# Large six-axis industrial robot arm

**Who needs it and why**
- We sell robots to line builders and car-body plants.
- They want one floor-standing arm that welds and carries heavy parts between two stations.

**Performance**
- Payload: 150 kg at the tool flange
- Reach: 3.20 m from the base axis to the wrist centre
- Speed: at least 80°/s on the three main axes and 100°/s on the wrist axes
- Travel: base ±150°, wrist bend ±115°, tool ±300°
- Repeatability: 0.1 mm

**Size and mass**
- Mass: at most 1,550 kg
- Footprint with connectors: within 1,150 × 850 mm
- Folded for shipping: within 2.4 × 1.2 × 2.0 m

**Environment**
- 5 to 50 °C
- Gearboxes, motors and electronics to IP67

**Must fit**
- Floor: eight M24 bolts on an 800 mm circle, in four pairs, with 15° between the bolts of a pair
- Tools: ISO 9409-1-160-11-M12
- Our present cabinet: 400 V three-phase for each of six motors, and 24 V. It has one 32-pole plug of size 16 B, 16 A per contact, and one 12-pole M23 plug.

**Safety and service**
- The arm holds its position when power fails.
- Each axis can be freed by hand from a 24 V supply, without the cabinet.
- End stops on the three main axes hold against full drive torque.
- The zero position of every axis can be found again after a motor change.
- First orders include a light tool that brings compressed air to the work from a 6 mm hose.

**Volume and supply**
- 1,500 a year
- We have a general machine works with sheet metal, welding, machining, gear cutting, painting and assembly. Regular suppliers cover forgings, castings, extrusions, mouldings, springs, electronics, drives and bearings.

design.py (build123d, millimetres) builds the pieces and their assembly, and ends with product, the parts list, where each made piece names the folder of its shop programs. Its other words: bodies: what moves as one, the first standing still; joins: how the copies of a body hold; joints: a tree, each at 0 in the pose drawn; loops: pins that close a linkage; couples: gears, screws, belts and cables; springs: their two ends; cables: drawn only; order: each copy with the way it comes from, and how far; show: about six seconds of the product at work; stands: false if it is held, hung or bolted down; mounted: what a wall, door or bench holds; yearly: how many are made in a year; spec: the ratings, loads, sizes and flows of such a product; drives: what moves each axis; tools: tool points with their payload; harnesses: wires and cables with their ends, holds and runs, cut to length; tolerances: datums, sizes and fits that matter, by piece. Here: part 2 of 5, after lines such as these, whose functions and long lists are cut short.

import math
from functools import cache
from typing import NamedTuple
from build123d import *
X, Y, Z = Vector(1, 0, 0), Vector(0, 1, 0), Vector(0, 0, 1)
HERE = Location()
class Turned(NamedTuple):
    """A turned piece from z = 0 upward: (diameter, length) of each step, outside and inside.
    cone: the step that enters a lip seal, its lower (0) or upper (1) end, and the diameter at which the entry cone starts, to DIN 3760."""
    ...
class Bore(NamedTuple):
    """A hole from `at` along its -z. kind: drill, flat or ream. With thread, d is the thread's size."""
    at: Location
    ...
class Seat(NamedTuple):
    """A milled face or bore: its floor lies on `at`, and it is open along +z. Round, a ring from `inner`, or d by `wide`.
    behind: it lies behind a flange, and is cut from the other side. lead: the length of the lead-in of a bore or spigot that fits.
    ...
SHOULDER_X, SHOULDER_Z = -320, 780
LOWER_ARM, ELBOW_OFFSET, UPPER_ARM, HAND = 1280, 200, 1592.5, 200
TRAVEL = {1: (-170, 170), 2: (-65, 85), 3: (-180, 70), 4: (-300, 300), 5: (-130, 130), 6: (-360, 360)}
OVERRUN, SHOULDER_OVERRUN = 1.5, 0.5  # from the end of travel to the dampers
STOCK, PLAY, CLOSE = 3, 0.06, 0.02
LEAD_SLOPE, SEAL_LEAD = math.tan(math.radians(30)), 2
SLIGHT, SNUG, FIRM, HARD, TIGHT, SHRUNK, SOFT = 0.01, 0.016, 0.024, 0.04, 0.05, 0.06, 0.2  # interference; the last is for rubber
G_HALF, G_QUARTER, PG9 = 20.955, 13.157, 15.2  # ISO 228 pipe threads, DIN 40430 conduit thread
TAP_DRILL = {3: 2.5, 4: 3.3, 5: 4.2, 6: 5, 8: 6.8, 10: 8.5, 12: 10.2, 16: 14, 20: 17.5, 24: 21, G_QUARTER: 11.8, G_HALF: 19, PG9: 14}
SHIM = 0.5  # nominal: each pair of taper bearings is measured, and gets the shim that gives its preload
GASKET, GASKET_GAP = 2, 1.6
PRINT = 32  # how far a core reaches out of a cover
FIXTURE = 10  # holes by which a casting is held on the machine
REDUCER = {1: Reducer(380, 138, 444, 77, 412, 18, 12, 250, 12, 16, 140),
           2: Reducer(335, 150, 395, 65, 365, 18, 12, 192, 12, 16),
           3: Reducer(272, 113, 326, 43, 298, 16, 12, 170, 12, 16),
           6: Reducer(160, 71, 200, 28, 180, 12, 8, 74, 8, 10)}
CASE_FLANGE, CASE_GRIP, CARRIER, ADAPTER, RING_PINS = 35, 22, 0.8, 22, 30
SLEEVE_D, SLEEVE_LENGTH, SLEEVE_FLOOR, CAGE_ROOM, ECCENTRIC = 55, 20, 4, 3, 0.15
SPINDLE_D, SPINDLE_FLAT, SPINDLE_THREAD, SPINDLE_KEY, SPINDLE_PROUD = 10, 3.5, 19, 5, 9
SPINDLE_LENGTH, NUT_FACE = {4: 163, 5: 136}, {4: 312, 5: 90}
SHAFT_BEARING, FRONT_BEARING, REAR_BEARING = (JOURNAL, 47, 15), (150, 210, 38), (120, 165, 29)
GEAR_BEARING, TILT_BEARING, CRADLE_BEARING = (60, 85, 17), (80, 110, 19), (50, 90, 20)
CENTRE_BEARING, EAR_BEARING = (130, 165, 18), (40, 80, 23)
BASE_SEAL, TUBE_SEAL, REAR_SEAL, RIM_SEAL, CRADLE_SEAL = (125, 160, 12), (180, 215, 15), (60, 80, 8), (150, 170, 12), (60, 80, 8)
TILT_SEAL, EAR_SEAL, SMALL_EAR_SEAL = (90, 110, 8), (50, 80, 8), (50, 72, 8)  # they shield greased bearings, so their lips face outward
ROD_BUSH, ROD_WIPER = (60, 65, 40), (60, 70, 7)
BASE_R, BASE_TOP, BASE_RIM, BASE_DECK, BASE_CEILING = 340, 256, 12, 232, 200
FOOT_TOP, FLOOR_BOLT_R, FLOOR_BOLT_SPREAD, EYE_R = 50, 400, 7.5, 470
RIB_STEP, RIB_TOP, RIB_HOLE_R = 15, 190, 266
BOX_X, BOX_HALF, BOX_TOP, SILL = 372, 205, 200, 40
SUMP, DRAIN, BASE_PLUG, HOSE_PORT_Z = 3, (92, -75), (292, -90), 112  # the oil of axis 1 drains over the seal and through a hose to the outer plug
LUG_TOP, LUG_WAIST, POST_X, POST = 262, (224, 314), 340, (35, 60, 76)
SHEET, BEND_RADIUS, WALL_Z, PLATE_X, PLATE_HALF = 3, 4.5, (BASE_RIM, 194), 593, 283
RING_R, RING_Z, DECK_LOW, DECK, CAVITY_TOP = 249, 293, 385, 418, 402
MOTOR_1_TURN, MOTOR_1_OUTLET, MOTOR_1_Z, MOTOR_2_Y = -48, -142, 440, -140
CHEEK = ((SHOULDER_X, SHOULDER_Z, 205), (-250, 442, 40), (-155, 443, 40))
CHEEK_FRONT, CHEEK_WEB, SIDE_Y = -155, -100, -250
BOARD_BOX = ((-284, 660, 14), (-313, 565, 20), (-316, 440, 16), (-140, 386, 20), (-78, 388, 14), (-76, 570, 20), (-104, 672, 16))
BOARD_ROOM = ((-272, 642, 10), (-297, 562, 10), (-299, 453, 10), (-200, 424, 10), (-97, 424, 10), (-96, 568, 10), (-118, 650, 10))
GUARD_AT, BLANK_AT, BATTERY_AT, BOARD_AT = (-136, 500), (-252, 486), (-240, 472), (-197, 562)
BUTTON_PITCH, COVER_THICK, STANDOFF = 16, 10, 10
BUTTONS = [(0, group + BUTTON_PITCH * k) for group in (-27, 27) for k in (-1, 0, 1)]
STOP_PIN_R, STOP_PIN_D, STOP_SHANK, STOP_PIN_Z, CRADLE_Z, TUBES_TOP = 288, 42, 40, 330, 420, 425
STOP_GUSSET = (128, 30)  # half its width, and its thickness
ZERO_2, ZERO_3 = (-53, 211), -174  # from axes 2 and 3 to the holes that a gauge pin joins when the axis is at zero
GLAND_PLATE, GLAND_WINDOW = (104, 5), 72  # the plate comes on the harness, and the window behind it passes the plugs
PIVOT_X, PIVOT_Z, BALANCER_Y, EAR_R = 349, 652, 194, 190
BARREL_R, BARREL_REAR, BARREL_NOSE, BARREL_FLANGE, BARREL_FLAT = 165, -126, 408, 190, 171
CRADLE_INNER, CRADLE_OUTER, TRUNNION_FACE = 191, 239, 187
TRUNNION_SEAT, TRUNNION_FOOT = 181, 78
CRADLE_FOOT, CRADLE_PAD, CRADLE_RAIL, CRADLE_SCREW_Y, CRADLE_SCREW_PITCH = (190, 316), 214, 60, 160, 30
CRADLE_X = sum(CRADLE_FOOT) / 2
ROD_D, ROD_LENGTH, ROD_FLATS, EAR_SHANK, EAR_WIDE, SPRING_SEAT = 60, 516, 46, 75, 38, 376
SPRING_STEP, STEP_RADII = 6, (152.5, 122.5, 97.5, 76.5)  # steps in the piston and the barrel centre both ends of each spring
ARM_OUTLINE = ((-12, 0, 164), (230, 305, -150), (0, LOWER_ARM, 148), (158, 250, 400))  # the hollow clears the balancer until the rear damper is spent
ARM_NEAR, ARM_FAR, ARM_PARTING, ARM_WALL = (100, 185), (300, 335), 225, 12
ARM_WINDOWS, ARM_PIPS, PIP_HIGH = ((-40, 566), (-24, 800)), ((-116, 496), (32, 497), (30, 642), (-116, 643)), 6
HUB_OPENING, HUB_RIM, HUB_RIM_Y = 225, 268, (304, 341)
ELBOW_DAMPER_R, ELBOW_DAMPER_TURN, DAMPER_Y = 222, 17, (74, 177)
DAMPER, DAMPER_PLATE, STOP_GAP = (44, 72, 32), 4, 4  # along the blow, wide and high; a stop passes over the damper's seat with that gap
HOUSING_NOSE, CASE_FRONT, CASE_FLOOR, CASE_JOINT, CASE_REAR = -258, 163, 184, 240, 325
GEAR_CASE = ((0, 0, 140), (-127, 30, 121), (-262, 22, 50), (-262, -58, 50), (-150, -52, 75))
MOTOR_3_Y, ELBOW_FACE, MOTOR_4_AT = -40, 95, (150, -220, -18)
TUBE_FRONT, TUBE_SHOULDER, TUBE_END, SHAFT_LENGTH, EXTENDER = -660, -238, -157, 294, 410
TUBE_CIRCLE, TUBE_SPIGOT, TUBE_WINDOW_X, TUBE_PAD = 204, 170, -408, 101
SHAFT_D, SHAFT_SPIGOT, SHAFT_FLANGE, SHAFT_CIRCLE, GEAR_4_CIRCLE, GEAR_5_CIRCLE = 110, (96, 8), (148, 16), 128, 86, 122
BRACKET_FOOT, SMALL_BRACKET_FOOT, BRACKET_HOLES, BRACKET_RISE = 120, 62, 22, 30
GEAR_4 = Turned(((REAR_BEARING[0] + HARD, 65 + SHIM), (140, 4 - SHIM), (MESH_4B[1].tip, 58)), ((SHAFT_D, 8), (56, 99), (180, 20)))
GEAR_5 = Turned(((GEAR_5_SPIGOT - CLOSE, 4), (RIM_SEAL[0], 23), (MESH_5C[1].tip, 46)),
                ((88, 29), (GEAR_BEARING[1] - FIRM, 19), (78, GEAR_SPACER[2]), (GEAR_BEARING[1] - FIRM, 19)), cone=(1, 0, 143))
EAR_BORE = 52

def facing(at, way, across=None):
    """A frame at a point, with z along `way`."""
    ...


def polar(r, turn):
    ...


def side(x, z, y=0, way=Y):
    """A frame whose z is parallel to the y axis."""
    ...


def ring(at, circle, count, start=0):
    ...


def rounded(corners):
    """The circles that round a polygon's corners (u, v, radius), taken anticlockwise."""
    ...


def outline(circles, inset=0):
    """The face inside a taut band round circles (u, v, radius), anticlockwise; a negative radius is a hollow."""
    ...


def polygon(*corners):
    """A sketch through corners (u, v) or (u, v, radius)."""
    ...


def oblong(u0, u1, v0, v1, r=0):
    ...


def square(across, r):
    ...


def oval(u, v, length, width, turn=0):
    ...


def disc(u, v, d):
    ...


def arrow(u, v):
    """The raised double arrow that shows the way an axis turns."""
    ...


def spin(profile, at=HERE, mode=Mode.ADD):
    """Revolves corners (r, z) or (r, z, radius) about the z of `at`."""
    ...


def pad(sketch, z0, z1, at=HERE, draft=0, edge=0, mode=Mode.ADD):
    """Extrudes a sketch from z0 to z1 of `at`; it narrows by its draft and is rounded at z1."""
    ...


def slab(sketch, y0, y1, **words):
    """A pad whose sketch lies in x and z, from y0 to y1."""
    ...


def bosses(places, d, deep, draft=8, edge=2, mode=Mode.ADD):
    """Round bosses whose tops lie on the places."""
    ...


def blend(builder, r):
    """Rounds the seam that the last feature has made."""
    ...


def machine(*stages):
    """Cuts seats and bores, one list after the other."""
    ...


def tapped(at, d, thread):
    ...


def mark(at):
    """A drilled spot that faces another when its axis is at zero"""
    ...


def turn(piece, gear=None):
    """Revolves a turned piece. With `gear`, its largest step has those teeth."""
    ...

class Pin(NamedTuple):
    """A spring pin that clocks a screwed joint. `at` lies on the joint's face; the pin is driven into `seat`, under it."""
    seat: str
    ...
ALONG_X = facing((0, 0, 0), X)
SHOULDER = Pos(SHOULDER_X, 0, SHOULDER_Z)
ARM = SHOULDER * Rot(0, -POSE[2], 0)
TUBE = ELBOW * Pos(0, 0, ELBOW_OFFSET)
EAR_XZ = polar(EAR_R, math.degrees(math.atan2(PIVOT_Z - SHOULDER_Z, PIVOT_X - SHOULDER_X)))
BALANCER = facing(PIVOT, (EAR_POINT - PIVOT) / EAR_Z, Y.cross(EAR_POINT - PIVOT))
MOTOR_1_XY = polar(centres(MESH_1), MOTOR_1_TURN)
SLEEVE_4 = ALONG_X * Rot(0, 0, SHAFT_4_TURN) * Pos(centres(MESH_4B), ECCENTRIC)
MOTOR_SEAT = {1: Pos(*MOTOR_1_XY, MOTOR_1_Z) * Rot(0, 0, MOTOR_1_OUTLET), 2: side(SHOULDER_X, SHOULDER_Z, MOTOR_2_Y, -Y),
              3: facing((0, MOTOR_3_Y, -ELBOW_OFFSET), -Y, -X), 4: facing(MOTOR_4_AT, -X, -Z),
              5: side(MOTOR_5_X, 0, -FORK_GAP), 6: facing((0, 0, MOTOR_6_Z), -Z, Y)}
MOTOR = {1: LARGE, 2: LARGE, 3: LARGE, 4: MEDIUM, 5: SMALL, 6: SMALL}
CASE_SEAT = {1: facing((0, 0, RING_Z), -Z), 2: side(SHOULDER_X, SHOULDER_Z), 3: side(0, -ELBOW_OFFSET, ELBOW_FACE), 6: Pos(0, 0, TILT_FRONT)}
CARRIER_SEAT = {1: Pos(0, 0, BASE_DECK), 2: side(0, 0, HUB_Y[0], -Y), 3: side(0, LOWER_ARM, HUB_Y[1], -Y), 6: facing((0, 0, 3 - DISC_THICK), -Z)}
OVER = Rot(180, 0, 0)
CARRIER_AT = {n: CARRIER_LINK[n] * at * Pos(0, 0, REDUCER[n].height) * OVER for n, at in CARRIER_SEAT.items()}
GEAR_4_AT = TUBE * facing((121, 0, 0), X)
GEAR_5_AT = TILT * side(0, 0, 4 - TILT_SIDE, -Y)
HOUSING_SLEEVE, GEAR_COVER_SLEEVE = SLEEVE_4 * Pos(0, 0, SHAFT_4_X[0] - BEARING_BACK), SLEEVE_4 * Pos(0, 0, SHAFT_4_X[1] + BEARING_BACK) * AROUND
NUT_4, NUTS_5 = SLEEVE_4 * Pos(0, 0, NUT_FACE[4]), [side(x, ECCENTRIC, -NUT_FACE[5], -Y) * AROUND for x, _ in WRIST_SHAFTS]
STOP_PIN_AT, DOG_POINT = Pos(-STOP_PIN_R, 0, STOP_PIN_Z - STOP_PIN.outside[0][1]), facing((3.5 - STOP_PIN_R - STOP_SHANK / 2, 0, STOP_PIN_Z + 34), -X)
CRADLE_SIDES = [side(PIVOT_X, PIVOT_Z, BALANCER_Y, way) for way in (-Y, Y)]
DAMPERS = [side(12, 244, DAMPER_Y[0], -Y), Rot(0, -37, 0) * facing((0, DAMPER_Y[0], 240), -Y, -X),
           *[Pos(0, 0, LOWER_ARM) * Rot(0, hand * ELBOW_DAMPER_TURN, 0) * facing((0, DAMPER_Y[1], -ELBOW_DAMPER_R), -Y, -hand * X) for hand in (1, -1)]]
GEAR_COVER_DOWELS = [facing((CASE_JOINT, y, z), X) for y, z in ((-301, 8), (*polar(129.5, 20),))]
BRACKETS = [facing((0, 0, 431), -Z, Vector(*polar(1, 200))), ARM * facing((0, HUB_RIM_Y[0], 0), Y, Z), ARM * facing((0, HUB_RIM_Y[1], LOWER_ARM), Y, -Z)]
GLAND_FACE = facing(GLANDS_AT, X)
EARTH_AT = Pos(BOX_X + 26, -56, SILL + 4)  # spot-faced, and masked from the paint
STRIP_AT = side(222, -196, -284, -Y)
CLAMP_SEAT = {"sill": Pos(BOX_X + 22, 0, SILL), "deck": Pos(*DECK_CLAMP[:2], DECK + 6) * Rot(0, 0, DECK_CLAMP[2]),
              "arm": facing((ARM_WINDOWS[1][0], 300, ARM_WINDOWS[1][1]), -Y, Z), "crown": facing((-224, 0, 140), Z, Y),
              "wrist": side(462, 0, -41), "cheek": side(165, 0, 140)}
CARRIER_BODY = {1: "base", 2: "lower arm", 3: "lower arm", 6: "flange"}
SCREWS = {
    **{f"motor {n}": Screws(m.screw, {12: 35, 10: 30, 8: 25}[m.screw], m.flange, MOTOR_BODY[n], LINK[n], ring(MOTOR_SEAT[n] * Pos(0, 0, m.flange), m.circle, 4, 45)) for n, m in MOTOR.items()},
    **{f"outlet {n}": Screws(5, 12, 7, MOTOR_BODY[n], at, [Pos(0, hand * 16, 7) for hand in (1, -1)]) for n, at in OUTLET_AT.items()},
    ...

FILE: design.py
PINS = {
    **{f"carrier {n}": Pin(f"Reducer {n} carrier-1", CARRIER_BODY[n], CARRIER_AT[n] * Pos(*(polar(54, 22.5) if n == 6 else polar(r.out_circle / 2, 15)), r.height)) for n, r in REDUCER.items()},
    **{f"cradle {k}": Pin("Frame-1", "frame", Pos(CRADLE_X, BALANCER_Y + y, CRADLE_Z)) for k, y in enumerate((-100, 100), 1)},
    "tube shaft": Pin("Arm tube-1", "tube", TUBE * ALONG_X * Pos(*polar(SHAFT_CIRCLE / 2, 54), TUBE_END)),
    "gear 4": Pin("Tube shaft-1", "tube", GEAR_4_AT * Pos(GEAR_4_CIRCLE / 2, 0, GEAR_4.inside[0][1])),
    "extender": Pin("Arm tube-1", "tube", TUBE * facing((TUBE_FRONT, 0, TUBE_CIRCLE / 2), -X)),
    "wrist": Pin("Arm extender-1", "tube", TUBE * facing((TUBE_FRONT - EXTENDER, 0, TUBE_CIRCLE / 2), -X)),
    "gear 5": Pin("Tilt housing-1", "tilt housing", GEAR_5_AT * Pos(*polar(GEAR_5_CIRCLE / 2, 18), GEAR_5.outside[0][1])),
}
# Screws that end in sheet, and the sheet that holds each one's nut
CLINCHED = {"connector plate": [f"Connector wall-{k}" for k in (1, 1, 2, 2)], "lid rear": ["Connector plate-1"] * 2, "power socket": ["Connector plate-1"] * 4,
            **{f"clamp axis {n}": [f"Cable bracket-{n}"] * 2 for n in (1, 2, 3)}, "clamp axis 4": ["Small cable bracket-1"] * 2, "clamp strip": ["Cable strip-1"] * 2}


def motor_seats(n, face):
    """The flat and the register that take a motor."""
    return [Seat(f"motor {n} face", MOTOR_SEAT[n], face, STOCK + 1, wide=face), Seat(f"motor {n} register", MOTOR_SEAT[n] * Pos(0, 0, -5), MOTOR[n].spigot, 5, fit=True)]


def sleeve_bore(at, deep, shim=0):
    return Seat("sleeve bore", at * Pos(0, 0, -shim), SLEEVE_D, deep + shim, fit=True)


def spindle_thread(nut, sleeve_at):
    return tapped(nut, SPINDLE_D, round((sleeve_at.position - nut.position).length) + 3)


# ---------------------------------------------------------------- base

FEET = [Rot(0, 0, 90 * k) for k in range(4)]
RIBS = [Rot(0, 0, RIB_STEP * (k + 0.5)) for k in range(2, 22)]
FLOOR_BOLTS = [foot * Pos(*polar(FLOOR_BOLT_R, 45 + hand * FLOOR_BOLT_SPREAD), FOOT_TOP) for foot in FEET for hand in (1, -1)]
EYES = [foot * Pos(*polar(EYE_R, 45), FOOT_TOP - 2) for foot in FEET]
HOSE_PORTS = [Rot(0, 0, DRAIN[1]) * Pos(DRAIN[0], 0, BASE_CEILING) * Rot(0, 0, -15) * OVER, Rot(0, 0, BASE_PLUG[1]) * Pos(BASE_PLUG[0], 0, HOSE_PORT_Z) * Rot(0, 180, 0)]
BASE_FIXTURE = [Bore(foot * Pos(*polar(455, 45 + hand * 4), FOOT_TOP), 12, 40) for foot in FEET for hand in (1, -1)]
BASE_SEATS = [*[Seat("foot pad", Pos(at.position.X, at.position.Y, 0) * OVER, 96, STOCK + 1) for at in FLOOR_BOLTS],
              Seat("carrier register", CARRIER_SEAT[1], CARRIER * REDUCER[1].d, 5, fit=True),
              Seat("seal bore", Pos(0, 0, BASE_DECK - SUMP - BASE_SEAL[2]), BASE_SEAL[1], BASE_SEAL[2] + SUMP, fit=True, lead=SEAL_LEAD),
              Seat("post face", Pos(300, 0, LUG_TOP), 170, STOCK + 1, wide=88),
              Seat("notch for the stop pin", Pos(0, STOP_PIN_R, RIB_TOP - 25), STOP_PIN_D + 10, 26)]
BASE_BORES = [*[Bore(at, 50, 2, "flat") for at in FLOOR_BOLTS], *[Bore(at * Pos(0, 0, -FOOT_TOP) * OVER, 30, FOOT_TOP + 0.5, "flat") for at in FLOOR_BOLTS],
              *[Bore(at * Pos(0, 0, 2), 42, 2, "flat") for at in EYES], *[tapped(at, 20, 43) for at in EYES],
              *[tapped(rib * Pos(RIB_HOLE_R, 0, RIB_TOP), 12, 16) for rib in RIBS], *[Bore(foot * Pos(*polar(FLOOR_BOLT_R, 45), FOOT_TOP), 24, 40) for foot in FEET], *SCREWS["floor plate"].tapped(),
              *SCREWS["carrier 1"].spots(4), *SCREWS["carrier 1"].clear(), *SCREWS["walls"].tapped(), *SCREWS["lid front"].tapped(),
              *SCREWS["post"].tapped(), *SCREWS["base plug"].spots(8), *[Bore(at, G_HALF, 28, thread=18) for at in SCREWS["base plug"].places],
              *[Bore(at * Pos(0, 0, 4), 22, 4, "flat") for at in HOSE_PORTS], *[Bore(at, G_QUARTER, 32, thread=10) for at in HOSE_PORTS], PINS["carrier 1"].mate(),
              Bore(Pos(*polar(DRAIN[0] - 3, DRAIN[1]), BASE_DECK), 26, SUMP, "flat"),
              *SCREWS["clamp sill"].tapped(HERE), Bore(EARTH_AT * Pos(0, 0, 4), 26, 4, "flat"), *SCREWS["earth"].tapped()]


def earth_boss(mode):
    bosses([EARTH_AT * Pos(0, 0, STOCK)], 21, 8, edge=0, mode=mode)


@cache
def base_outside():
    with BuildPart() as foot:
        pad(polygon((116, 300), (300, 116), (358, 196, 20), (373, 342, 20), (342, 373, 20), (196, 358, 20)), BASE_RIM, FOOT_TOP, draft=2, edge=4)
        with BuildSketch(Plane.XY.offset(FOOT_TOP - 5)):
            add(polygon((108, 291, 3), (196, 355, 5), (212, 342, 5), (180, 268, 5)))
        with BuildSketch(Plane.XY.offset(119)):
            add(polygon((112, 288, 3), (128, 299, 5), (158, 284, 5), (150, 268, 5)))
        mirror(loft(), about=Plane((0, 0, 0), z_dir=(1, -1, 0)))
        cove = polygon((BASE_R - 8, FOOT_TOP - 2), (BASE_R + 22, FOOT_TOP - 2), (BASE_R - 0.5, FOOT_TOP + 0.5, 14), (BASE_R - 4, FOOT_TOP + 22), (BASE_R - 8, FOOT_TOP + 22))
        revolve(Rot(0, 0, 29) * (Plane.XZ * cove), Axis.Z, 32)  # it blends the foot into the drum
    with BuildPart() as rib:
        for z, reach, half in ((118, 322, 25), (RIB_TOP, 292, 17)):
            with BuildSketch(Plane.XY.offset(z)):
                add(oblong(222, reach, -half, half, 6))
        loft()
        fillet(rib.edges().group_by(Axis.Z)[-1], 3)
    with BuildPart() as base:
        spin([(0, BASE_RIM), (BASE_R, BASE_RIM), (BASE_R - 3, 116, 16), (258, 172, 30), (233, 215, 60), (224, BASE_TOP, 2), (198, BASE_TOP, 3),
              (195, BASE_DECK + 5, 4), (0, BASE_DECK + 5)], Rot(0, 0, 1))
        add([at * rib.part for at in RIBS])
        pad(oblong(BOX_X - 22, BOX_X, -BOX_HALF, BOX_HALF, 6), BASE_RIM, BOX_TOP)
        slab(polygon((240, BASE_RIM), (BOX_X - 12, BASE_RIM), (BOX_X - 12, BOX_TOP - 4), (240, 108)), 3 - BOX_HALF, BOX_HALF - 3)
        pad(polygon((-150, 130), (150, 130), (110, BOX_TOP - 3, 30), (-110, BOX_TOP - 3, 30)), 190, BOX_X - 16, ALONG_X)
        # the hard stop of axis 1, which the pin meets at the end of the overrun
        half = round(STOP_PIN_R * math.sin(math.radians(TRAVEL[1][1] + OVERRUN)) - STOP_PIN_D / 2, 1)
        pad(oblong(228, 360, -33, 33, 8), 150, LUG_TOP + STOCK, draft=1)
        for hand in (1, -1):
            pad(oblong(226, LUG_WAIST[1], hand * (half - 0.6), hand * 50, 5), LUG_TOP + STOCK, LUG_WAIST[0], draft=1, edge=3, mode=Mode.SUBTRACT)
        pad(oblong(208, 245, -34, 34, 4), 150, BASE_TOP - 4, draft=1)
        bosses([Pos(*polar(248, -14), 284)], 24, 90, 5)  # zero mark
        pad(oblong(BOX_X - 10, BOX_X + 40, -70, 42, 8), BASE_RIM, SILL)
        earth_boss(Mode.ADD)
        add([at * foot.part for at in FEET])
        bosses([Pos(at.position.X, at.position.Y, -STOCK) * OVER for at in FLOOR_BOLTS], 60, BASE_RIM + STOCK + 1, edge=0)
        bosses([at * Pos(0, 0, 2) for at in SCREWS["base plug"].places], 34, 30)
    return base.part


@cache
def base_room():
    with BuildPart() as room:
        # the neck's wall grows toward the deck, so the deck's risers feed the ribs through it
        spin([(0, -30), (BASE_R - 17, -30), (BASE_R - 18, 108, 10), (256, 154, 20), (218, 166, 20), (192, BASE_CEILING - STOCK, 20), (72, BASE_CEILING - STOCK, 6), (72, 290), (0, 290)])
        pad(oblong(235, BOX_X - 20, 19 - BOX_HALF, BOX_HALF - 19, 12), -30, 120, edge=8)
        pad(oblong(-105, 105, SILL, BOX_TOP - 24, 24), 215, BOX_X + 30, ALONG_X)
        pad(oblong(212, 322, -15, 15, 12), 165, LUG_WAIST[0] - 12, edge=10)
        pad(oblong(-6, 6, -BASE_R - 10, 30 - BASE_R, 3), -30, BASE_RIM + 7, draft=2)  # a notch lets water out
        bosses([HOSE_PORTS[1] * Pos(0, 0, STOCK)], 30, 39, mode=Mode.SUBTRACT)
        earth_boss(Mode.SUBTRACT)
    return room.part


@cache
def make_base():
    with BuildPart() as base:
        add(base_outside())
        add(base_room(), mode=Mode.SUBTRACT)
        machine(BASE_SEATS, BASE_FIXTURE + BASE_BORES)
    return base.part


# ---------------------------------------------------------------- frame

GUSSET_BOSSES = [side(x, z, SIDE_Y + 1, -Y) for x, z in ((-48, 586), (-46, 428), (32, 428), (74, 403))]
GUSSET_PAIR = [side(-47, z, SIDE_Y + 2, -Y) for z in (546, 526)]
SHOULDER_STOPS = [SHOULDER * Rot(0, hand * SHOULDER_OVERRUN - end, 0) * at * Pos(DAMPER[0] / 2, 0) for end, hand, at in zip(TRAVEL[2], (1, -1), DAMPERS)]
STOP_HOLES, STOP_BOSS = ((-80, 834), (-80, 862)), 41
FRAME_FIXTURE = [Bore(Pos(60, 275, DECK), FIXTURE, 36), Bore(Pos(150, 335, DECK), FIXTURE, 36),
                 Bore(SHOULDER * side(*ZERO_2, -34, -Y), FIXTURE, 36), *[Bore(side(*at, y, out), FIXTURE, 58) for at in STOP_HOLES for y, out in ((-STOP_BOSS, -Y), (DAMPER_Y[0] - STOP_GAP, Y))][:3],
                 *[Bore(at, TAP_DRILL[10], 24) for at in GUSSET_BOSSES[:2]]]
GLAND_SEAT = Seat("gland plate face", GLAND_FACE, GLAND_PLATE[0] + 2, STOCK + 1, wide=GLAND_PLATE[0] + 2)
FRAME_SEATS = [Seat("reducer 1 face", CASE_SEAT[1], 500, STOCK + 1), Seat("reducer 1 register", CASE_SEAT[1] * Pos(0, 0, -40), REDUCER[1].d, 40, fit=True),
               Seat("sealing tube bore", facing((0, 0, DECK + 4), -Z), 134, DECK + 4 - CAVITY_TOP, fit=True),
               Seat("stop pin face", Pos(-STOP_PIN_R, 0, STOP_PIN_Z) * OVER, 52, 4), Seat("stop pin bore", Pos(-STOP_PIN_R, 0, STOP_PIN_Z + 62) * OVER, STOP_SHANK, 62, fit=True),
               *motor_seats(1, 183), Seat("cradle face", Pos(CRADLE_X, BALANCER_Y, CRADLE_Z), 158, STOCK + 1, wide=2 * CRADLE_PAD + 30),
               Seat("reducer 2 face", CASE_SEAT[2], 399, STOCK + 1), Seat("reducer 2 register", CASE_SEAT[2] * Pos(0, 0, -30), REDUCER[2].d, 30, fit=True),
               *motor_seats(2, 200), GLAND_SEAT, Seat("board cover face", side(-196, 529, SIDE_Y + GASKET_GAP, -Y), 252, STOCK + 1, wide=310)]
FRAME_BORES = [*[bore for name in ("case 1", "case 2", "motor 1", "motor 2", "cradle", "board cover", "gland plate", "battery", "datum screw") for bore in SCREWS[name].tapped()],
               *SCREWS["shoulder plugs"].spots(3), *SCREWS["fill plug"].spots(3), *SCREWS["ring plug"].spots(3), Bore(DOG_POINT * Pos(0, 0, 21), 10, 25, thread=22),
               *[Bore(at, G_HALF, deep, thread=18) for name, deep in (("shoulder plugs", 52), ("fill plug", 96), ("ring plug", 68)) for at in SCREWS[name].places],
               *SCREWS["bracket 1"].tapped(HERE), *SCREWS["clamp deck"].tapped(HERE), *[PINS[f"cradle {k}"].hole() for k in (1, 2)], Bore(SHOULDER * side(*ZERO_2, -34, -Y), 12, 36, "ream"),
               *[tapped(at * Pos(0, 0, -STANDOFF - 1.6), 4, 10) for at in SCREWS["measurement board"].places],
               *[tapped(at, 10, 14) for at in GUSSET_BOSSES], *[tapped(at, 8, 12) for at in GUSSET_PAIR]]


@cache
def frame_outside():
    with BuildPart() as cheek:
        slab(outline(((SHOULDER_X, SHOULDER_Z, 219), (-252, 440, 52), (-128, 424, 30), (-72, 620, 20), (-72, 858, 20))), 0, -28, edge=5)
        slab(outline(CHEEK), -24, CHEEK_FRONT, draft=8.5, edge=9)
        blend(cheek, 8)
    with BuildPart() as frame:
        spin([(0, RING_Z - STOCK), (RING_R - 12, RING_Z - STOCK), (RING_R, 304, 6), (RING_R, 352, 40), (235, DECK_LOW - 2, 6), (242, DECK_LOW + 1), (0, DECK_LOW + 1)], Rot(0, 0, 100))
        pad(outline(((-STOP_PIN_R, 0, 41), (-140, -219, 25), (100, -219, 25), (298, -14, 25), (298, 385, 25), (200, 385, 25), (0, 0, 243))), DECK_LOW, DECK, edge=6)
        bosses([Pos(-STOP_PIN_R, 0, STOP_PIN_Z - 2) * OVER], 70, 60, 3, 4)
        pad(oblong(-STOP_PIN_R, -225, -22, 22, 6), DECK_LOW + 3, STOP_PIN_Z + 3, draft=3)
        # a gusset ties the mouth of that boss to the ring, so the stop pin bends before its socket tears
        half, thick = STOP_GUSSET
        pad(outline(((-STOP_PIN_R, 0, 34.5), (-186, -half, 8), (-186, half, 8))), STOP_PIN_Z + 3, STOP_PIN_Z + 3 + thick)
        for turn, reach in ((-3, 316), (27, 350), (52, 490)):  # ribs under the cradle's shelf
            slab_at = Rot(0, 0, turn) * Location(Plane.XZ)
            pad(polygon((225, 312), (246, 312), (min(reach - 20, 310), 350), (reach, DECK_LOW + 3), (225, DECK_LOW + 3)), -10, 10, slab_at)
        pad(oblong(*CRADLE_FOOT, BALANCER_Y - CRADLE_PAD, BALANCER_Y + CRADLE_PAD, 18), DECK - 8, CRADLE_Z + STOCK)
        pad(oblong(-91, 91, -91, 91, 30), STOCK, 376 - MOTOR_1_Z, MOTOR_SEAT[1], edge=22)
        pad(oblong(-BRACKET_FOOT - 14, -BRACKET_FOOT + 30, -36, 36, 8), 20, SHEET, BRACKETS[0], draft=4)
        pad(oblong(-17, 17, -39, 39, 6), -10, 0, CLAMP_SEAT["deck"], draft=4)
        bosses([Pos(*polar(256, -14), 296) * OVER], 26, 36, 4)  # zero mark
        # the cheek, with its flange, lifting lug and the two stops of axis 2
        add(cheek.part)
        pad(polygon((-12, DECK - 8), (58, DECK - 8), (4, DECK + 20, 50), (-2, DECK + 46), (-12, DECK + 46)), -275, -105, ALONG_X)  # a saddle spreads its load over the deck
        slab(disc(SHOULDER_X, SHOULDER_Z, 396), -10, STOCK)
        slab(polygon((-415, 950), (-396, 1016, 8), (-264, 1016, 8), (-256, 950)), -2, -32, edge=3)
        rear, front = ([(p.X, p.Z, 3) for p in ((at * Pos(0, hand * DAMPER[1] / 2)).position for hand in (-1, 1))] for at in SHOULDER_STOPS)
        slab(polygon(*rear, (-53, 730, 8), (-117, 730, 8)), -20, DAMPER_Y[0] - STOP_GAP, edge=2)
        pad(polygon((-12, 745), (-12, 598), (40, 598, 20), (62, 660, 60), (62, 745)), -82, -58, ALONG_X)  # the rib that runs down from it
        slab(polygon(*front, (-420, 600, 100), (-335, 572, 8), (-335, 535, 8), (-440, 552, 100)), -26, DAMPER_Y[0] - STOP_GAP, edge=2)  # it reaches on to the leg
        slab(outline(((SHOULDER_X, SHOULDER_Z, 166), (-262, 480, 14), (-168, 480, 14))), CHEEK_FRONT - 2, CHEEK_WEB, draft=4, edge=8, mode=Mode.SUBTRACT)
        pad(oblong(-96, 96, -96, 96, 26), -45, STOCK, MOTOR_SEAT[2], draft=4)
        blend(frame, 10)
        bosses([at * Pos(0, 0, 2) for at in SCREWS["shoulder plugs"].places], 36, 34)
        bosses([at * Pos(0, 0, 2) for at in SCREWS["fill plug"].places], 34, 30, 5)
        bosses([at * Pos(0, 0, 2) for at in SCREWS["ring plug"].places], 36, 22, 5)
        # the box for the boards, and the gusset that shields the cables
        slab(outline(rounded(BOARD_BOX)), CHEEK_WEB + 10, SIDE_Y + GASKET_GAP - STOCK)
        slab(polygon((-90, 387), (122, 387, 8), (122, 418, 8), (78, 424, 20), (-22, 660, 14), (-110, 664)), SIDE_Y + 22, SIDE_Y + 7, edge=3)
        pad(square(GLAND_PLATE[0], 8), -14, STOCK, GLAND_FACE)
        bosses(GUSSET_BOSSES, 24, 9, 20)
        slab(oval(-47, 536, 44, 22, 90), SIDE_Y + 9, SIDE_Y + 2, draft=12, edge=2)
        slab(oval(-80, 848, 56, 26, 90), -20, -STOP_BOSS, draft=3, edge=3)
        slab(oval(-90, 725, 210, 14, 92), -20, -36, draft=3, edge=4)
        add(pad(arrow(0, 320), RING_R - 12, RING_R + 5, Rot(0, 0, -79) * ALONG_X, mode=Mode.PRIVATE) & pad(disc(0, 0, 2 * RING_R + 4), RING_Z, DECK, mode=Mode.PRIVATE))
    return frame.part


@cache
def frame_rooms():
    with BuildPart() as gear_room:
        spin([(0, 250), (187, 250), (187, 328, 3), (204, 328, 8), (198, CAVITY_TOP, 12), (64, CAVITY_TOP), (64, 460), (0, 460)])
        spin([(0, 362), (34, 362, 8), (34, 412), (60, 420), (60, 480), (0, 480)], Pos(*MOTOR_1_XY))
    with BuildPart() as shoulder_room:
        spin([(0, 40), (164.5, 40), (164.5, -26), (169, -30), (167, -82, 14), (60, -82, 8), (60, -180), (0, -180)], CASE_SEAT[2])
    with BuildPart() as leg_room:
        slab(polygon((-385, 582, 12), (-272, 436, 12), (-142, 436, 12), (-142, 625, 12), (-240, 582, 60)), -14, -82, edge=8)
        slab(disc(-230, 510, 90), -20, 40)
    with BuildPart() as board_room:
        slab(outline(rounded(BOARD_ROOM)), SIDE_Y - 40, CHEEK_WEB, edge=6)
        pad(square(GLAND_WINDOW, 8), -30, 10, GLAND_FACE)
    return gear_room.part, shoulder_room.part, leg_room.part, board_room.part


@cache
def make_frame():
    with BuildPart() as frame:
        add(frame_outside())
        add(frame_rooms(), mode=Mode.SUBTRACT)
        machine(FRAME_SEATS, FRAME_FIXTURE + FRAME_BORES)
    return frame.part


COVER_FACE = side(0, 0, SIDE_Y - COVER_THICK, -Y)
GUARD, SOCKET_BLANK = (COVER_FACE * Pos(*at, GASKET_GAP) for at in (GUARD_AT, BLANK_AT))
BOARD_COVER_SEATS = [Seat("joint face", side(-196, 529, SIDE_Y), 290, STOCK + 1, wide=340)]
BOARD_COVER_BORES = [*SCREWS["board cover"].spots(4, 12), *SCREWS["board cover"].clear(), Bore(COVER_FACE * Pos(*BLANK_AT), 42, COVER_THICK + 0.5, "flat"),
                     *[Bore(COVER_FACE * Pos(*GUARD_AT) * Pos(*at), 13, 12) for at in BUTTONS],
                     *[tapped(at * Pos(0, 0, -SCREWS[name].grip), 4, 12) for name in ("socket blank", "guard") for at in SCREWS[name].places],
                     *[tapped(at * Pos(0, 0, -STANDOFF - 1.6 - COVER_THICK) * OVER, 4, 12) for at in SCREWS["brake board"].places], Bore(COVER_FACE * Pos(-143, 620), 18, 12)]


@cache
def board_cover_outside():
    with BuildPart() as cover:
        slab(outline(rounded(BOARD_BOX)), SIDE_Y + STOCK, SIDE_Y - COVER_THICK, draft=3, edge=3)
    return cover.part


@cache
def make_board_cover():
    with BuildPart() as cover:
        add(board_cover_outside())
        machine(BOARD_COVER_SEATS, BOARD_COVER_BORES)
    return cover.part


# ---------------------------------------------------------------- cradle and balancer

CRADLE_FIXTURE = [Bore(side(x, 500, BALANCER_Y + hand * CRADLE_OUTER, hand * Y), FIXTURE, 50) for x in (266, 300) for hand in (1, -1)]
CRADLE_SEATS = [Seat("foot", facing((CRADLE_X, BALANCER_Y, CRADLE_Z), -Z), 168, STOCK + 1, wide=2 * CRADLE_OUTER + 38),
                *[Seat("bearing bore", at * Pos(0, 0, CRADLE_INNER + 10), CRADLE_BEARING[1] - SLIGHT, CRADLE_OUTER - CRADLE_INNER - 10, fit=True) for at in CRADLE_SIDES],
                *[Seat("seal bore", at * Pos(0, 0, CRADLE_INNER - 1), CRADLE_SEAL[1], 11, fit=True) for at in CRADLE_SIDES]]
CRADLE_BORES = [*SCREWS["cradle"].spots(STOCK), *SCREWS["cradle"].clear(), *[PINS[f"cradle {k}"].mate() for k in (1, 2)]]

@cache
def cradle_outside():
    with BuildPart() as cradle:
        for hand in (1, -1):
            inner, outer = BALANCER_Y + hand * CRADLE_INNER, BALANCER_Y + hand * CRADLE_OUTER
            slab(outline(((206, 433, 12), (308, 433, 12), (PIVOT_X, PIVOT_Z, 62))), inner, outer, edge=8)
            slab(polygon((232, 462, 8), (314, 462, 8), (356, 580, 8), (286, 596, 8)), inner, outer - hand * 20, draft=3, edge=5, mode=Mode.SUBTRACT)
        half = ((CRADLE_OUTER - 11, -STOCK, 0), (CRADLE_OUTER - 11, CRADLE_RAIL + STOCK, 5), (CRADLE_SCREW_Y - 22, CRADLE_RAIL + STOCK, 8), (CRADLE_SCREW_Y - 50, 32, 20))
        pad(polygon(*half, *[(-y, z, r) for y, z, r in half[::-1]]), *CRADLE_FOOT, Pos(0, BALANCER_Y, CRADLE_Z) * ALONG_X)
        bosses([Pos(PIVOT_X, BALANCER_Y + hand * (CRADLE_INNER + 22), PIVOT_Z + 68) for hand in (1, -1)], 22, 12, 15)
    return cradle.part


@cache
def cradle_rooms():
    return [pad(disc(0, 0, CRADLE_SEAL[1] - 2 * STOCK), CRADLE_INNER - 25, CRADLE_OUTER + 25, at, mode=Mode.PRIVATE) for at in CRADLE_SIDES]


@cache
def make_cradle():
    with BuildPart() as cradle:
        add(cradle_outside())
        add(cradle_rooms(), mode=Mode.SUBTRACT)
        machine(CRADLE_SEATS, CRADLE_FIXTURE + CRADLE_BORES)
    return cradle.part


BARREL_LUGS = ((BARREL_R + 14, 130), (-BARREL_R - 14, -62))  # the lower one holds the casting on the machine
BALANCER_FIXTURE = [*[Bore(side(x, z, 9), 9, 19) for x, z in BARREL_LUGS],
                    *[bore for start in (-51, 51) for at in ring(Pos(0, 0, BARREL_REAR - STOCK) * OVER, 356, 2, start) for bore in (Bore(at, 18, 9), Bore(at, 9, 44))]]
BALANCER_SEATS = [Seat("end plate face", Pos(0, 0, BARREL_REAR) * OVER, 410, STOCK + 1), Seat("guide face", Pos(0, 0, BARREL_NOSE), 190, STOCK + 1),
                  Seat("guide register", Pos(0, 0, SPRING_SEAT - 1), 96, BARREL_NOSE - SPRING_SEAT + 1, fit=True),
                  *[Seat("trunnion face", side(0, 0, 0, way) * Pos(0, 0, TRUNNION_FACE), 125, STOCK + 1) for way in (Y, -Y)],
                  *[Seat("trunnion socket", side(0, 0, 0, way) * Pos(0, 0, TRUNNION_SEAT), TRUNNION_FOOT, TRUNNION_FACE - TRUNNION_SEAT, fit=True) for way in (Y, -Y)]]
BALANCER_BORES = [*SCREWS["end plate"].tapped(), *SCREWS["guide"].tapped(), *SCREWS["trunnion pins"].tapped(BALANCER, 27)]


def flatted_disc():
    """The outline of the balancer's flange, whose flats pass between the cradle's arms."""
    return (disc(0, 0, 2 * BARREL_FLANGE) & oblong(-200, 200, -BARREL_FLAT, BARREL_FLAT)).face()


@cache
def balancer_outside():
    with BuildPart() as housing:
        spin([(0, BARREL_REAR - STOCK), (BARREL_FLANGE, BARREL_REAR - STOCK), (BARREL_FLANGE, BARREL_REAR + 27, 5), (BARREL_R, BARREL_REAR + 45, 12), (BARREL_R, 388, 30), (84, 392, 6),
              (78, BARREL_NOSE + STOCK), (0, BARREL_NOSE + STOCK)], Rot(0, 0, 45))
        pad(oblong(-200, 200, -BARREL_FLAT, BARREL_FLAT), -150, 430, mode=Mode.INTERSECT)
        bosses([side(0, 0, 0, way) * Pos(0, 0, TRUNNION_FACE + STOCK) for way in (Y, -Y)], TRUNNION_FOOT + 24, 42, 15, 0)
        blend(housing, 6)
        for x, z in BARREL_LUGS:
            foot = math.copysign(BARREL_R - 6, x)
            slab(polygon((foot, z - 34), (x * 1.08, z - 15, 6), (x * 1.08, z + 15, 6), (foot, z + 34)), -8, 8)
            blend(housing, 4)
    return housing.part


@cache
def balancer_room():
    with BuildPart() as room:
        steps = [(r, SPRING_SEAT - SPRING_STEP * (3 - k - deeper)) for k, r in enumerate(STEP_RADII[:3]) for deeper in (0, 1)]
        spin([(0, -190), (BARREL_R - 10, -190), (BARREL_R - 10, SPRING_SEAT - 5 * SPRING_STEP), *steps, (45, SPRING_SEAT), (45, 460), (0, 460)])
    return room.part


@cache
def make_balancer_housing():
    with BuildPart() as housing:
        add(balancer_outside())
        add(balancer_room(), mode=Mode.SUBTRACT)
        machine(BALANCER_SEATS, BALANCER_FIXTURE + BALANCER_BORES)
    return housing.part


GUIDE_Z = (210, BARREL_NOSE + 14)
GUIDE = Turned(((84, 166), (96 - PLAY, 32), (150, 14)), (ROD_BUSH[1:], (62, 101), ROD_BUSH[1:], (ROD_WIPER[1], 31)), 1)
WIPER_Z = GUIDE_Z[1] - GUIDE.inside[-1][1]  # so deep that the rod's neck never reaches it
GUIDE_BORES = SCREWS["guide"].clear(BALANCER * Pos(0, 0, GUIDE_Z[0]))


@cache
def make_rod_guide():
    with BuildPart() as guide:
        turn(GUIDE)
        machine(GUIDE_BORES)
    return guide.part


PISTON_SEATS = [Seat("rod register", HERE, ROD_D, 16, fit=True)]
PISTON_FIXTURE = [Bore(at, FIXTURE, 38) for at in ring(Pos(0, 0, 16), 115, 4)]  # they also let the air pass
PISTON_BORES = [*SCREWS["piston"].spots(3), *SCREWS["piston"].clear()]


@cache
def piston_outside():
    with BuildPart() as piston:
        steps = [(r - 0.5 * higher, 4 - SPRING_STEP * (2 - k - higher)) for k, r in enumerate(STEP_RADII[1:3]) for higher in (0, 1)]
        spin([(0, -20), (151, -20), (150.5, 4 - 2 * SPRING_STEP), *steps, (STEP_RADII[3], 4), (73, 16, 3), (0, 16)])
    return piston.part


@cache
def make_piston():
    with BuildPart() as piston:
        add(piston_outside())
        machine(PISTON_SEATS, PISTON_FIXTURE + PISTON_BORES)
    return piston.part


EAR_SEATS = [Seat("bearing bore", side(0, 0, -EAR_BEARING[2] / 2), EAR_BEARING[1] - SNUG, (EAR_WIDE + EAR_BEARING[2]) / 2, fit=True),
             Seat("seal bore", side(0, 0, -EAR_WIDE / 2 - 0.5), SMALL_EAR_SEAL[1], 8, fit=True), Seat("shank end", Pos(0, 0, -EAR_SHANK) * OVER, 90, STOCK + 1)]
NIPPLE_AT = Rot(0, -112.4, 0) * Pos(0, 0, 51)  # on the flank, over the groove of the bearing's outer ring
EAR_BORES = [tapped(Pos(0, 0, -EAR_SHANK) * OVER, 24, 34), Bore(NIPPLE_AT, 6, 13, thread=7)]


@cache
def ear_outside():
    with BuildPart() as ear:
        for hand in (1, -1):
            slab(outline(((0, 0, 51), (-19, -EAR_SHANK + 3, 6), (19, -EAR_SHANK + 3, 6))), 0, hand * EAR_WIDE / 2, draft=3, edge=4)
    return ear.part


@cache
def ear_room():
    return slab(disc(0, 0, SMALL_EAR_SEAL[1] - 2 * STOCK), -45, 45, mode=Mode.PRIVATE)


@cache
def make_link_ear():
    with BuildPart() as ear:
        add(ear_outside())
        add(ear_room(), mode=Mode.SUBTRACT)
        machine(EAR_SEATS, EAR_BORES)
    return ear.part


# ---------------------------------------------------------------- lower arm

ARM_DATUM = side(-59, 233, 56, -Y)
ARM_FIXTURE = [Bore(at, 9, 28) for n in (2, 3) for at in ring(CARRIER_SEAT[n] * Pos(0, 0, -10), 70, 3)]
PIP_TOPS = [side(x, z, ARM_NEAR[0] - PIP_HIGH + z / 15, -Y) for x, z in ARM_PIPS]
ARM_SEATS = [*[Seat(f"carrier {n} register", CARRIER_SEAT[n], CARRIER * REDUCER[n].d, 5, fit=True) for n in (2, 3)],
             *[Seat("bracket face", side(0, z, y), HUB_RIM + 10, STOCK + 1) for z, y in zip((0, LOWER_ARM), HUB_RIM_Y)],
             Seat("ear shaft collar", side(*EAR_XZ, BALANCER_Y + 54), 66, 4), Seat("ear shaft bore", side(*EAR_XZ, BALANCER_Y - 58), EAR_BORE, 112, fit=True),
             *[Seat("damper seat", at * Pos((long - DAMPER[0]) / 2, 0), long, DAMPER[2] + 4, wide=DAMPER[1] + more) for at, (long, more) in zip(DAMPERS, [(60, 20)] * 2 + [(110, 44)] * 2)]]
ARM_BORES = [*[bore for n in (2, 3) for bore in SCREWS[f"carrier {n}"].spots(8, 25) + SCREWS[f"carrier {n}"].clear() + SCREWS[f"bracket {n}"].tapped(ARM)],
             *SCREWS["dampers"].tapped(), *SCREWS["clamp arm"].tapped(ARM), *[PINS[f"carrier {n}"].mate(ARM) for n in (2, 3)],
             Bore(side(*ZERO_2, 62, -Y), 12, 20, "ream"), Bore(side(0, LOWER_ARM + ZERO_3, 172, -Y), 8, 18, "ream"), tapped(ARM_DATUM, 6, 10)]


def arm_body(inset):
    """The arm's beam: flat and bevelled toward the frame, well rounded behind, slimmer toward the elbow."""
    halves = []
    for (y0, y1), way in ((ARM_NEAR, -1), (ARM_FAR, 1)):
        with BuildPart() as half:
            slab(outline(ARM_OUTLINE, inset), ARM_PARTING, ARM_PARTING + way * 150, draft=2)
            flank = Plane((0, y0 - way * inset, 0), z_dir=(0, way * LOWER_ARM, way * (y0 - y1)))
            split(bisect_by=flank, keep=Keep.BOTTOM)
            rim = half.faces().filter_by(flank)[0].edges()
            if way < 0:
                chamfer(rim, 22 - inset / 2)
                fillet(half.faces().filter_by(flank)[0].edges(), 12)
            else:
                fillet(rim, 56 - inset)
        halves.append(half.part)
    return halves


@cache
def lower_arm_outside():
    with BuildPart() as arm:
        add(arm_body(0))
        bosses([CARRIER_SEAT[2] * Pos(0, 0, 5)], 284, 46, 2)
        bosses([CARRIER_SEAT[3] * Pos(0, 0, 5)], 244, 46, 6)
        bosses([side(0, z, y + STOCK) for z, y in zip((0, LOWER_ARM), HUB_RIM_Y)], HUB_RIM, 70, 4, 0)
        blend(arm, 3)
        bosses([CARRIER_SEAT[n] * Pos(0, 0, -10) * OVER for n in (2, 3)], 104, 16, 15, 3, Mode.SUBTRACT)
        # the fork for the balancer's ear
        lug = outline(((90, -70, 30), (*EAR_XZ, 48), (100, 50, 30)))
        slab(lug, ARM_PARTING, BALANCER_Y - 56, draft=2, edge=5)
        slab(lug, ARM_PARTING, BALANCER_Y + 56, draft=2, edge=5)
        # the stop lug of axis 2 and the seats of its dampers
        slab(polygon((-11, 246, 6), (-11, 338, 8), (-95, 328, 60), (-174, 288, 8), (-122, 212, 6), (-68, 240, 60)), 135, 40, draft=1.5, edge=3)
        blend(arm, 6)
        back, half = STOCK - DAMPER[0] / 2, DAMPER[1] / 2
        for at in DAMPERS[:2]:
            pad(oblong(back - 8, DAMPER[0] / 2 + 2, -half - 1, half + 1, 6), -60, STOCK, at, draft=1.5)
            pad(oblong(back - 34, back + 2, -half - 3, half + 3, 3), -60, DAMPER[2] + 1, at, draft=1.5)
        corners = [(at * Pos(back + 1.5, hand * (half + 2))).position for at in DAMPERS[2:] for hand in (1, -1)]
        slab(polygon(*[(p.X, p.Z, 3) for p in corners]), DAMPER_Y[1] + 2, DAMPER_Y[1] - DAMPER[2] - 1, draft=2)  # the lug between the elbow's dampers
        bosses(PIP_TOPS, 26, 10, 25)
        slab(polygon((-14, 262), (-32, 190, 10), (-78, 182, 10), (-114, 240)), 130, 62, draft=1.5)  # the web for the gauge pin
        bosses([ARM_DATUM], 18, 10, 5)
        slab(arrow(-48, 356), 128, 120, draft=10)
        for y in (190, 245):
            slab(oblong(-212, -192, 666, 723, 5), ARM_PARTING, y, draft=2, edge=2)
        slab(oblong(-245, -210, 184, 212, 7), 100, 124, draft=4, edge=2, mode=Mode.SUBTRACT)
    return arm.part


@cache
def lower_arm_rooms():
    with BuildPart() as room:
        add(arm_body(ARM_WALL))
        for n in (2, 3):
            spin([(0, 20), (175, 20), (175, -20), (118, -34), (0, -34)], CARRIER_SEAT[n], Mode.SUBTRACT)
        slab(disc(*EAR_XZ, 154), 130, 260, mode=Mode.SUBTRACT)
        slab(disc(-222, 198, 60), 100, 137, mode=Mode.SUBTRACT)
        pad(oblong(-20, 20, -42, 42, 8), -30, 0, CLAMP_SEAT["arm"], mode=Mode.SUBTRACT)
        for at in DAMPERS[2:]:
            pad(oblong(-34, 120, -68, 68, 8), 20, -ARM_WALL, at, mode=Mode.SUBTRACT)
        slab(polygon((-40, 258, 8), (-40, 317, 8), (-95, 310, 30), (-148, 282, 8), (-116, 236, 8), (-70, 256, 30)), 140, 56, edge=6)
        for z in (0, LOWER_ARM):
            slab(disc(0, z, HUB_OPENING), 240, 390)
        for x, z in ARM_WINDOWS:
            slab(oval(x, z, 95, 70, 86), 90, 200)
    with BuildPart() as fork:
        slab(outline(((*EAR_XZ, 65), (165, -175, 30), (290, -40, 30), (215, 110, 30))), BALANCER_Y - 24, BALANCER_Y + 24)
        slab(polygon((140, -69), (108, -113, 5), (150, -160)), BALANCER_Y - 24, BALANCER_Y + 24)  # the rod's way while the forward damper gives
    return room.part, fork.part


@cache
def make_lower_arm():
    with BuildPart() as arm:
        add(lower_arm_outside())
        add(lower_arm_rooms(), mode=Mode.SUBTRACT)
        machine(ARM_SEATS, ARM_FIXTURE + ARM_BORES)
    return arm.part


# ---------------------------------------------------------------- arm housing

ELBOW_STOPS = [Pos(0, 0, -ELBOW_OFFSET) * Rot(0, end + hand * OVERRUN, 0) * Pos(0, 0, -LOWER_ARM) * at * Pos(DAMPER[0] / 2, 0) for end, hand, at in zip(TRAVEL[3][::-1], (1, -1), DAMPERS[2:])]
ZERO_4 = Rot(45, 0, 0)
HOUSING_FIXTURE = [Bore(side(x, -ELBOW_OFFSET - 190, ELBOW_FACE), FIXTURE, 36) for x in (20, 56)]
HOUSING_SEATS = [Seat("reducer 3 face", CASE_SEAT[3], 342, STOCK + 1), Seat("reducer 3 register", CASE_SEAT[3] * Pos(0, 0, -45), REDUCER[3].d, 45, fit=True),
                 *motor_seats(3, 200), *motor_seats(4, 146),
                 Seat("nose", facing((HOUSING_NOSE, 0, 0), -X), 290, STOCK + 1), Seat("seal bore", facing((HOUSING_NOSE + TUBE_SEAL[2], 0, 0), -X), TUBE_SEAL[1], TUBE_SEAL[2], fit=True, lead=SEAL_LEAD),
                 Seat("front bearing bore", facing((TUBE_SHOULDER + FRONT_BEARING[2], 0, 0), -X), FRONT_BEARING[1] - HARD, FRONT_BEARING[2] + 5, fit=True),
                 Seat("joint face", facing((CASE_JOINT, -86, 5), X), 490, STOCK + 1, wide=330),
                 Seat("rear bearing bore", facing((157, 0, 0), X), REAR_BEARING[1] - HARD, CASE_FLOOR - 157, fit=True),
                 sleeve_bore(HOUSING_SLEEVE, CASE_FLOOR - HOUSING_SLEEVE.position.X)]
HOUSING_PORTS = [Bore(at * Pos(0, 0, 2), 9, 26) for at in SCREWS["housing plugs"].places]
HOUSING_THROUGH = [Bore(SCREWS["gear cover"].tapped()[k].at, TAP_DRILL[10], CASE_JOINT - CASE_FRONT + 2) for k in (2, 3, 6)]
HOUSING_BORES = [*[bore for name in ("case 3", "motor 3", "motor 4", "gear cover", "strip") for bore in SCREWS[name].tapped()], *SCREWS["clamp crown"].tapped(TUBE),
                 *SCREWS["elbow plugs"].spots(3), *[Bore(at, G_QUARTER, 44, thread=16) for at in SCREWS["elbow plugs"].places],
                 Bore(side(0, ZERO_3 - ELBOW_OFFSET, ELBOW_FACE), 8, 32, "ream"), mark(ZERO_4 * facing((HOUSING_NOSE + 8, 128, 0), Y)),
                 *SCREWS["housing plugs"].spots(3), *SCREWS["housing plugs"].tapped(through=21), *[Bore(at, 8, 13, "ream") for at in GEAR_COVER_DOWELS]]


def elbow_stops():
    """The two stops of axis 3 on their web, with the rib that backs both"""
    with BuildPart() as stops:
        slab(polygon((HOUSING_NOSE - STOCK, -196, 6), (-130, -225), (-50, -70), (-92, 50, 8), (-150, 40, 20), (HOUSING_NOSE - STOCK, -136, 20)), ELBOW_FACE - 28, ELBOW_FACE + STOCK)
        for at in ELBOW_STOPS:
            pad(oblong(0, 32, -DAMPER[1] / 2, DAMPER[1] / 2 - 6, 4), 90, STOP_GAP, at, edge=2)
            blend(stops, 6)
        slab(outline([(p.X, p.Z, 12) for p in ((at * Pos(16, 0)).position for at in ELBOW_STOPS)]), ELBOW_FACE, DAMPER_Y[1] - 14, edge=4)
    return stops.part


@cache
def arm_housing_outside():
    with BuildPart() as housing:
        spin([(0, HOUSING_NOSE - STOCK), (128, HOUSING_NOSE - STOCK), (128, -192, 20), (97, -140, 40), (97, 100, 40), (116, CASE_FRONT + 4), (0, CASE_FRONT + 4)], ALONG_X * Rot(0, 0, 90))
        spin([(0, STOCK), (167, STOCK), (167, -30, 10), (148, -62, 20), (126, -104, 20), (0, -104)], CASE_SEAT[3] * Rot(0, 0, -90))
        blend(housing, 8)
        pad(oblong(-94, 94, -94, 94, 26), -45, STOCK, MOTOR_SEAT[3], draft=3)
        pad(outline(GEAR_CASE), CASE_JOINT + STOCK, CASE_FRONT, ALONG_X, edge=14)
        blend(housing, 6)
        pad(oblong(-74, 74, -74, 74, 18), -25, STOCK, MOTOR_SEAT[4], draft=3)
        bosses([HOUSING_SLEEVE * Pos(0, 0, -6) * OVER], SLEEVE_D + 19, 16, 12)
        pad(polygon((-16, 32, 8), (15, 32, 8), (15, 104), (-38, 104)), -22, 0, STRIP_AT, edge=2)
        pad(oblong(-20, 20, -33, 38, 6), -22, 0, CLAMP_SEAT["crown"] * Rot(0, 0, 180))
        slab(polygon((-30, -350), (8, -ELBOW_OFFSET - 208, 14), (70, -ELBOW_OFFSET - 208, 14), (100, -320)), ELBOW_FACE - 2, ELBOW_FACE - 28, edge=3)  # lifting lug
        bosses([at * Pos(0, 0, 2) for at in SCREWS["elbow plugs"].places], 28, 24)
        add(elbow_stops())
    return housing.part


@cache
def arm_housing_rooms():
    with BuildPart() as barrel:
        spin([(0, -310), (102, -310), (102, -203), (94, -197), (94, -170, 10), (78, -135, 20), (78, 200), (0, 200)], ALONG_X)
        pad(polygon((-100, 80), (-70, 70), (70, 70), (100, 80)), -45, 45, Rot(-47, 0, 0), mode=Mode.SUBTRACT)  # more wall behind reducer 3
        pad(outline(GEAR_CASE, 21), CASE_JOINT + 45, CASE_FLOOR, ALONG_X, edge=4)
        pad(disc(0, 0, 70), -45, 30, MOTOR_SEAT[4])
    with BuildPart() as elbow:
        spin([(0, 40), (133, 40), (133, -42), (124, -50, 6), (121, -68, 20), (106, -92, 8), (84, -94, 6), (82, -116, 10), (60, -116), (60, -175), (0, -175)], CASE_SEAT[3])
    return barrel.part, elbow.part


@cache
def make_arm_housing():
    with BuildPart() as housing:
        add(arm_housing_outside())
        add(arm_housing_rooms(), mode=Mode.SUBTRACT)
        machine(HOUSING_SEATS, HOUSING_FIXTURE + HOUSING_PORTS + HOUSING_THROUGH, HOUSING_BORES)
    return housing.part


GEAR_COVER_SEATS = [Seat("joint face", facing((CASE_JOINT, -86, 5), -X), 490, STOCK + 1, wide=330),
                    sleeve_bore(GEAR_COVER_SLEEVE, SLEEVE_LENGTH - 2, SHIM),
                    Seat("seal bore", facing((312, 0, 0), -X), REAR_SEAL[1], 10, fit=True, lead=SEAL_LEAD), Seat("cable tube hole", facing((CASE_REAR + 0.5, 0, 0), -X), 64, 14)]
GEAR_COVER_BORES = [*SCREWS["gear cover"].spots(70, 23), *SCREWS["gear cover"].clear(), *SCREWS["bracket 4"].tapped(TUBE), *[Bore(at * OVER, 8, 13, "ream") for at in GEAR_COVER_DOWELS],
                    *SCREWS["cover plug"].spots(2, 23), *SCREWS["cover plug"].tapped(),
                    Bore(SLEEVE_4 * Pos(0, 0, CASE_REAR), 28, CASE_REAR - NUT_FACE[4], "flat"), spindle_thread(NUT_4, GEAR_COVER_SLEEVE)]


@cache
def gear_cover_outside():
    with BuildPart() as cover:
        pad(outline(GEAR_CASE), CASE_JOINT - STOCK, CASE_REAR, ALONG_X, draft=2, edge=28)
    return cover.part


@cache
def gear_cover_room():
    with BuildPart() as room:
        pad(outline(GEAR_CASE, 20), CASE_JOINT - PRINT, CASE_REAR - 12, ALONG_X, draft=1.5, edge=14)
        bosses([GEAR_COVER_SLEEVE * Pos(0, 0, SLEEVE_LENGTH - 2)], SLEEVE_D + 19, 34, 3, mode=Mode.SUBTRACT)
        bosses([facing((302, 0, 0), -X)], 146, 14, 10, mode=Mode.SUBTRACT)
        bosses([at * Pos(0, 0, -8) * OVER for at in SCREWS["gear cover"].places], 36, 70, 1, 2, Mode.SUBTRACT)
    return room.part


@cache
def make_gear_cover():
    with BuildPart() as cover:
        add(gear_cover_outside())
        add(gear_cover_room(), mode=Mode.SUBTRACT)
        machine(GEAR_COVER_SEATS, GEAR_COVER_BORES)
    return cover.part


# ---------------------------------------------------------------- tube and extender

def spigot_seats(x):
    return [Seat("spigot end", facing((x - 5, 0, 0), -X), 270, STOCK + 1), Seat("flange and spigot", facing((x, 0, 0), -X), 270, 5, TUBE_SPIGOT - CLOSE, fit=True),
            Seat("back of the flange", facing((x + 22, 0, 0), X), 240, 6, 183, behind=True)]


def register_seats(x):
    return [Seat("rear face", facing((x, 0, 0), X), 270, STOCK + 1), Seat("register", facing((x - 6, 0, 0), X), TUBE_SPIGOT, 6, fit=True)]


TUBE_FIXTURE = [bore for at in ring(facing((TUBE_END + STOCK, 0, 0), X), 116, 5, 18) for bore in (Bore(at, 14, 15), Bore(at, 9, 44))]
TUBE_SEATS = [*spigot_seats(TUBE_FRONT), Seat("stub end", facing((TUBE_END, 0, 0), X), 190, STOCK + 1),
              Seat("shaft register", facing((TUBE_END - SHAFT_SPIGOT[1] - 1, 0, 0), X), SHAFT_SPIGOT[0], SHAFT_SPIGOT[1] + 1, fit=True),
              Seat("bearing journal", facing((TUBE_SHOULDER, 0, 0), X), 215, TUBE_END - TUBE_SHOULDER, FRONT_BEARING[0] + HARD, fit=True),
              Seat("seal land", facing((HOUSING_NOSE - 2, 0, 0), X), 280, TUBE_SHOULDER - HOUSING_NOSE + 2, TUBE_SEAL[0], fit=True, lead=6)]
TUBE_BORES = [*SCREWS["extender"].clear(), *SCREWS["tube shaft"].tapped(), *SCREWS["tube cover"].tapped(), PINS["tube shaft"].hole(TUBE), PINS["extender"].hole(TUBE),
              mark(ZERO_4 * facing((HOUSING_NOSE - 10, 126, 0), Y))]


@cache
def arm_tube_outside():
    with BuildPart() as tube:
        spin([(0, TUBE_FRONT - 8), (118, TUBE_FRONT - 8), (118, TUBE_FRONT + 24, 3), (89, TUBE_FRONT + 25, 4), (97, -322, 40), (126, -284, 8), (126, HOUSING_NOSE), (93, HOUSING_NOSE + 2),
              (93, TUBE_SHOULDER + 2), (78, TUBE_SHOULDER + 3), (78, TUBE_END + STOCK), (0, TUBE_END + STOCK)], ALONG_X)
        slab(oval(TUBE_WINDOW_X, 0, 202, 120), -66, -TUBE_PAD, draft=12, edge=2)
        blend(tube, 4)
        bosses([side(-275, 0, -131, -Y)], 18, 12)
    return tube.part


@cache
def arm_tube_room():
    with BuildPart() as room:
        spin([(0, TUBE_FRONT - 60), (74, TUBE_FRONT - 60), (82, -320, 30), (102, -290, 10), (100, -278, 6), (63, -272, 12), (63, -192, 2), (45, -192, 3), (45, TUBE_END + 50), (0, TUBE_END + 50)], ALONG_X)
        slab(oval(TUBE_WINDOW_X, 0, 140, 62), -50, -130)
    return room.part


@cache
def make_arm_tube():
    with BuildPart() as tube:
        add(arm_tube_outside())
        add(arm_tube_room(), mode=Mode.SUBTRACT)
        machine(TUBE_SEATS, TUBE_FIXTURE + TUBE_BORES)
    return tube.part


# The tube's rear half is a piece of its own, short enough for the lathe
TUBE_SHAFT = Turned(((SHAFT_SPIGOT[0] - CLOSE, SHAFT_SPIGOT[1]), SHAFT_FLANGE, (SHAFT_D - CLOSE, SHAFT_LENGTH - SHAFT_SPIGOT[1] - SHAFT_FLANGE[1])), ((60, SHAFT_LENGTH),), 1)
TUBE_SHAFT_AT = TUBE * facing((TUBE_END - SHAFT_SPIGOT[1], 0, 0), X)
TUBE_SHAFT_BORES = [*SCREWS["tube shaft"].clear(TUBE_SHAFT_AT), *SCREWS["gear 4"].tapped(TUBE_SHAFT_AT), PINS["tube shaft"].mate(TUBE_SHAFT_AT), PINS["gear 4"].hole(TUBE_SHAFT_AT)]


@cache
def make_tube_shaft():
    with BuildPart() as shaft:
        turn(TUBE_SHAFT)
        machine(TUBE_SHAFT_BORES)
    return shaft.part


EXTENDER_FRONT = TUBE_FRONT - EXTENDER
EXTENDER_FIXTURE = [Bore(at, 9, 14) for at in ring(facing((TUBE_FRONT - 18, 0, 0), X), 134, 4)]
EXTENDER_SEATS = spigot_seats(EXTENDER_FRONT) + register_seats(TUBE_FRONT)
EXTENDER_BORES = [*SCREWS["wrist"].clear(), *SCREWS["extender"].tapped(), PINS["extender"].mate(TUBE), PINS["wrist"].hole(TUBE),
                  *[tapped(Rot(turn, 0, 0) * side(TUBE_FRONT - 12, 0, 118), 8, 12) for turn in (120, 210)]]


@cache
def extender_outside():
    with BuildPart() as extender:
        spin([(0, EXTENDER_FRONT - 8), (117, EXTENDER_FRONT - 8), (117, EXTENDER_FRONT + 24, 3), (88, EXTENDER_FRONT + 25, 4), (88, TUBE_FRONT - 85, 30), (118, TUBE_FRONT - 52, 8),
              (118, TUBE_FRONT + STOCK), (0, TUBE_FRONT + STOCK)], ALONG_X)
    return extender.part
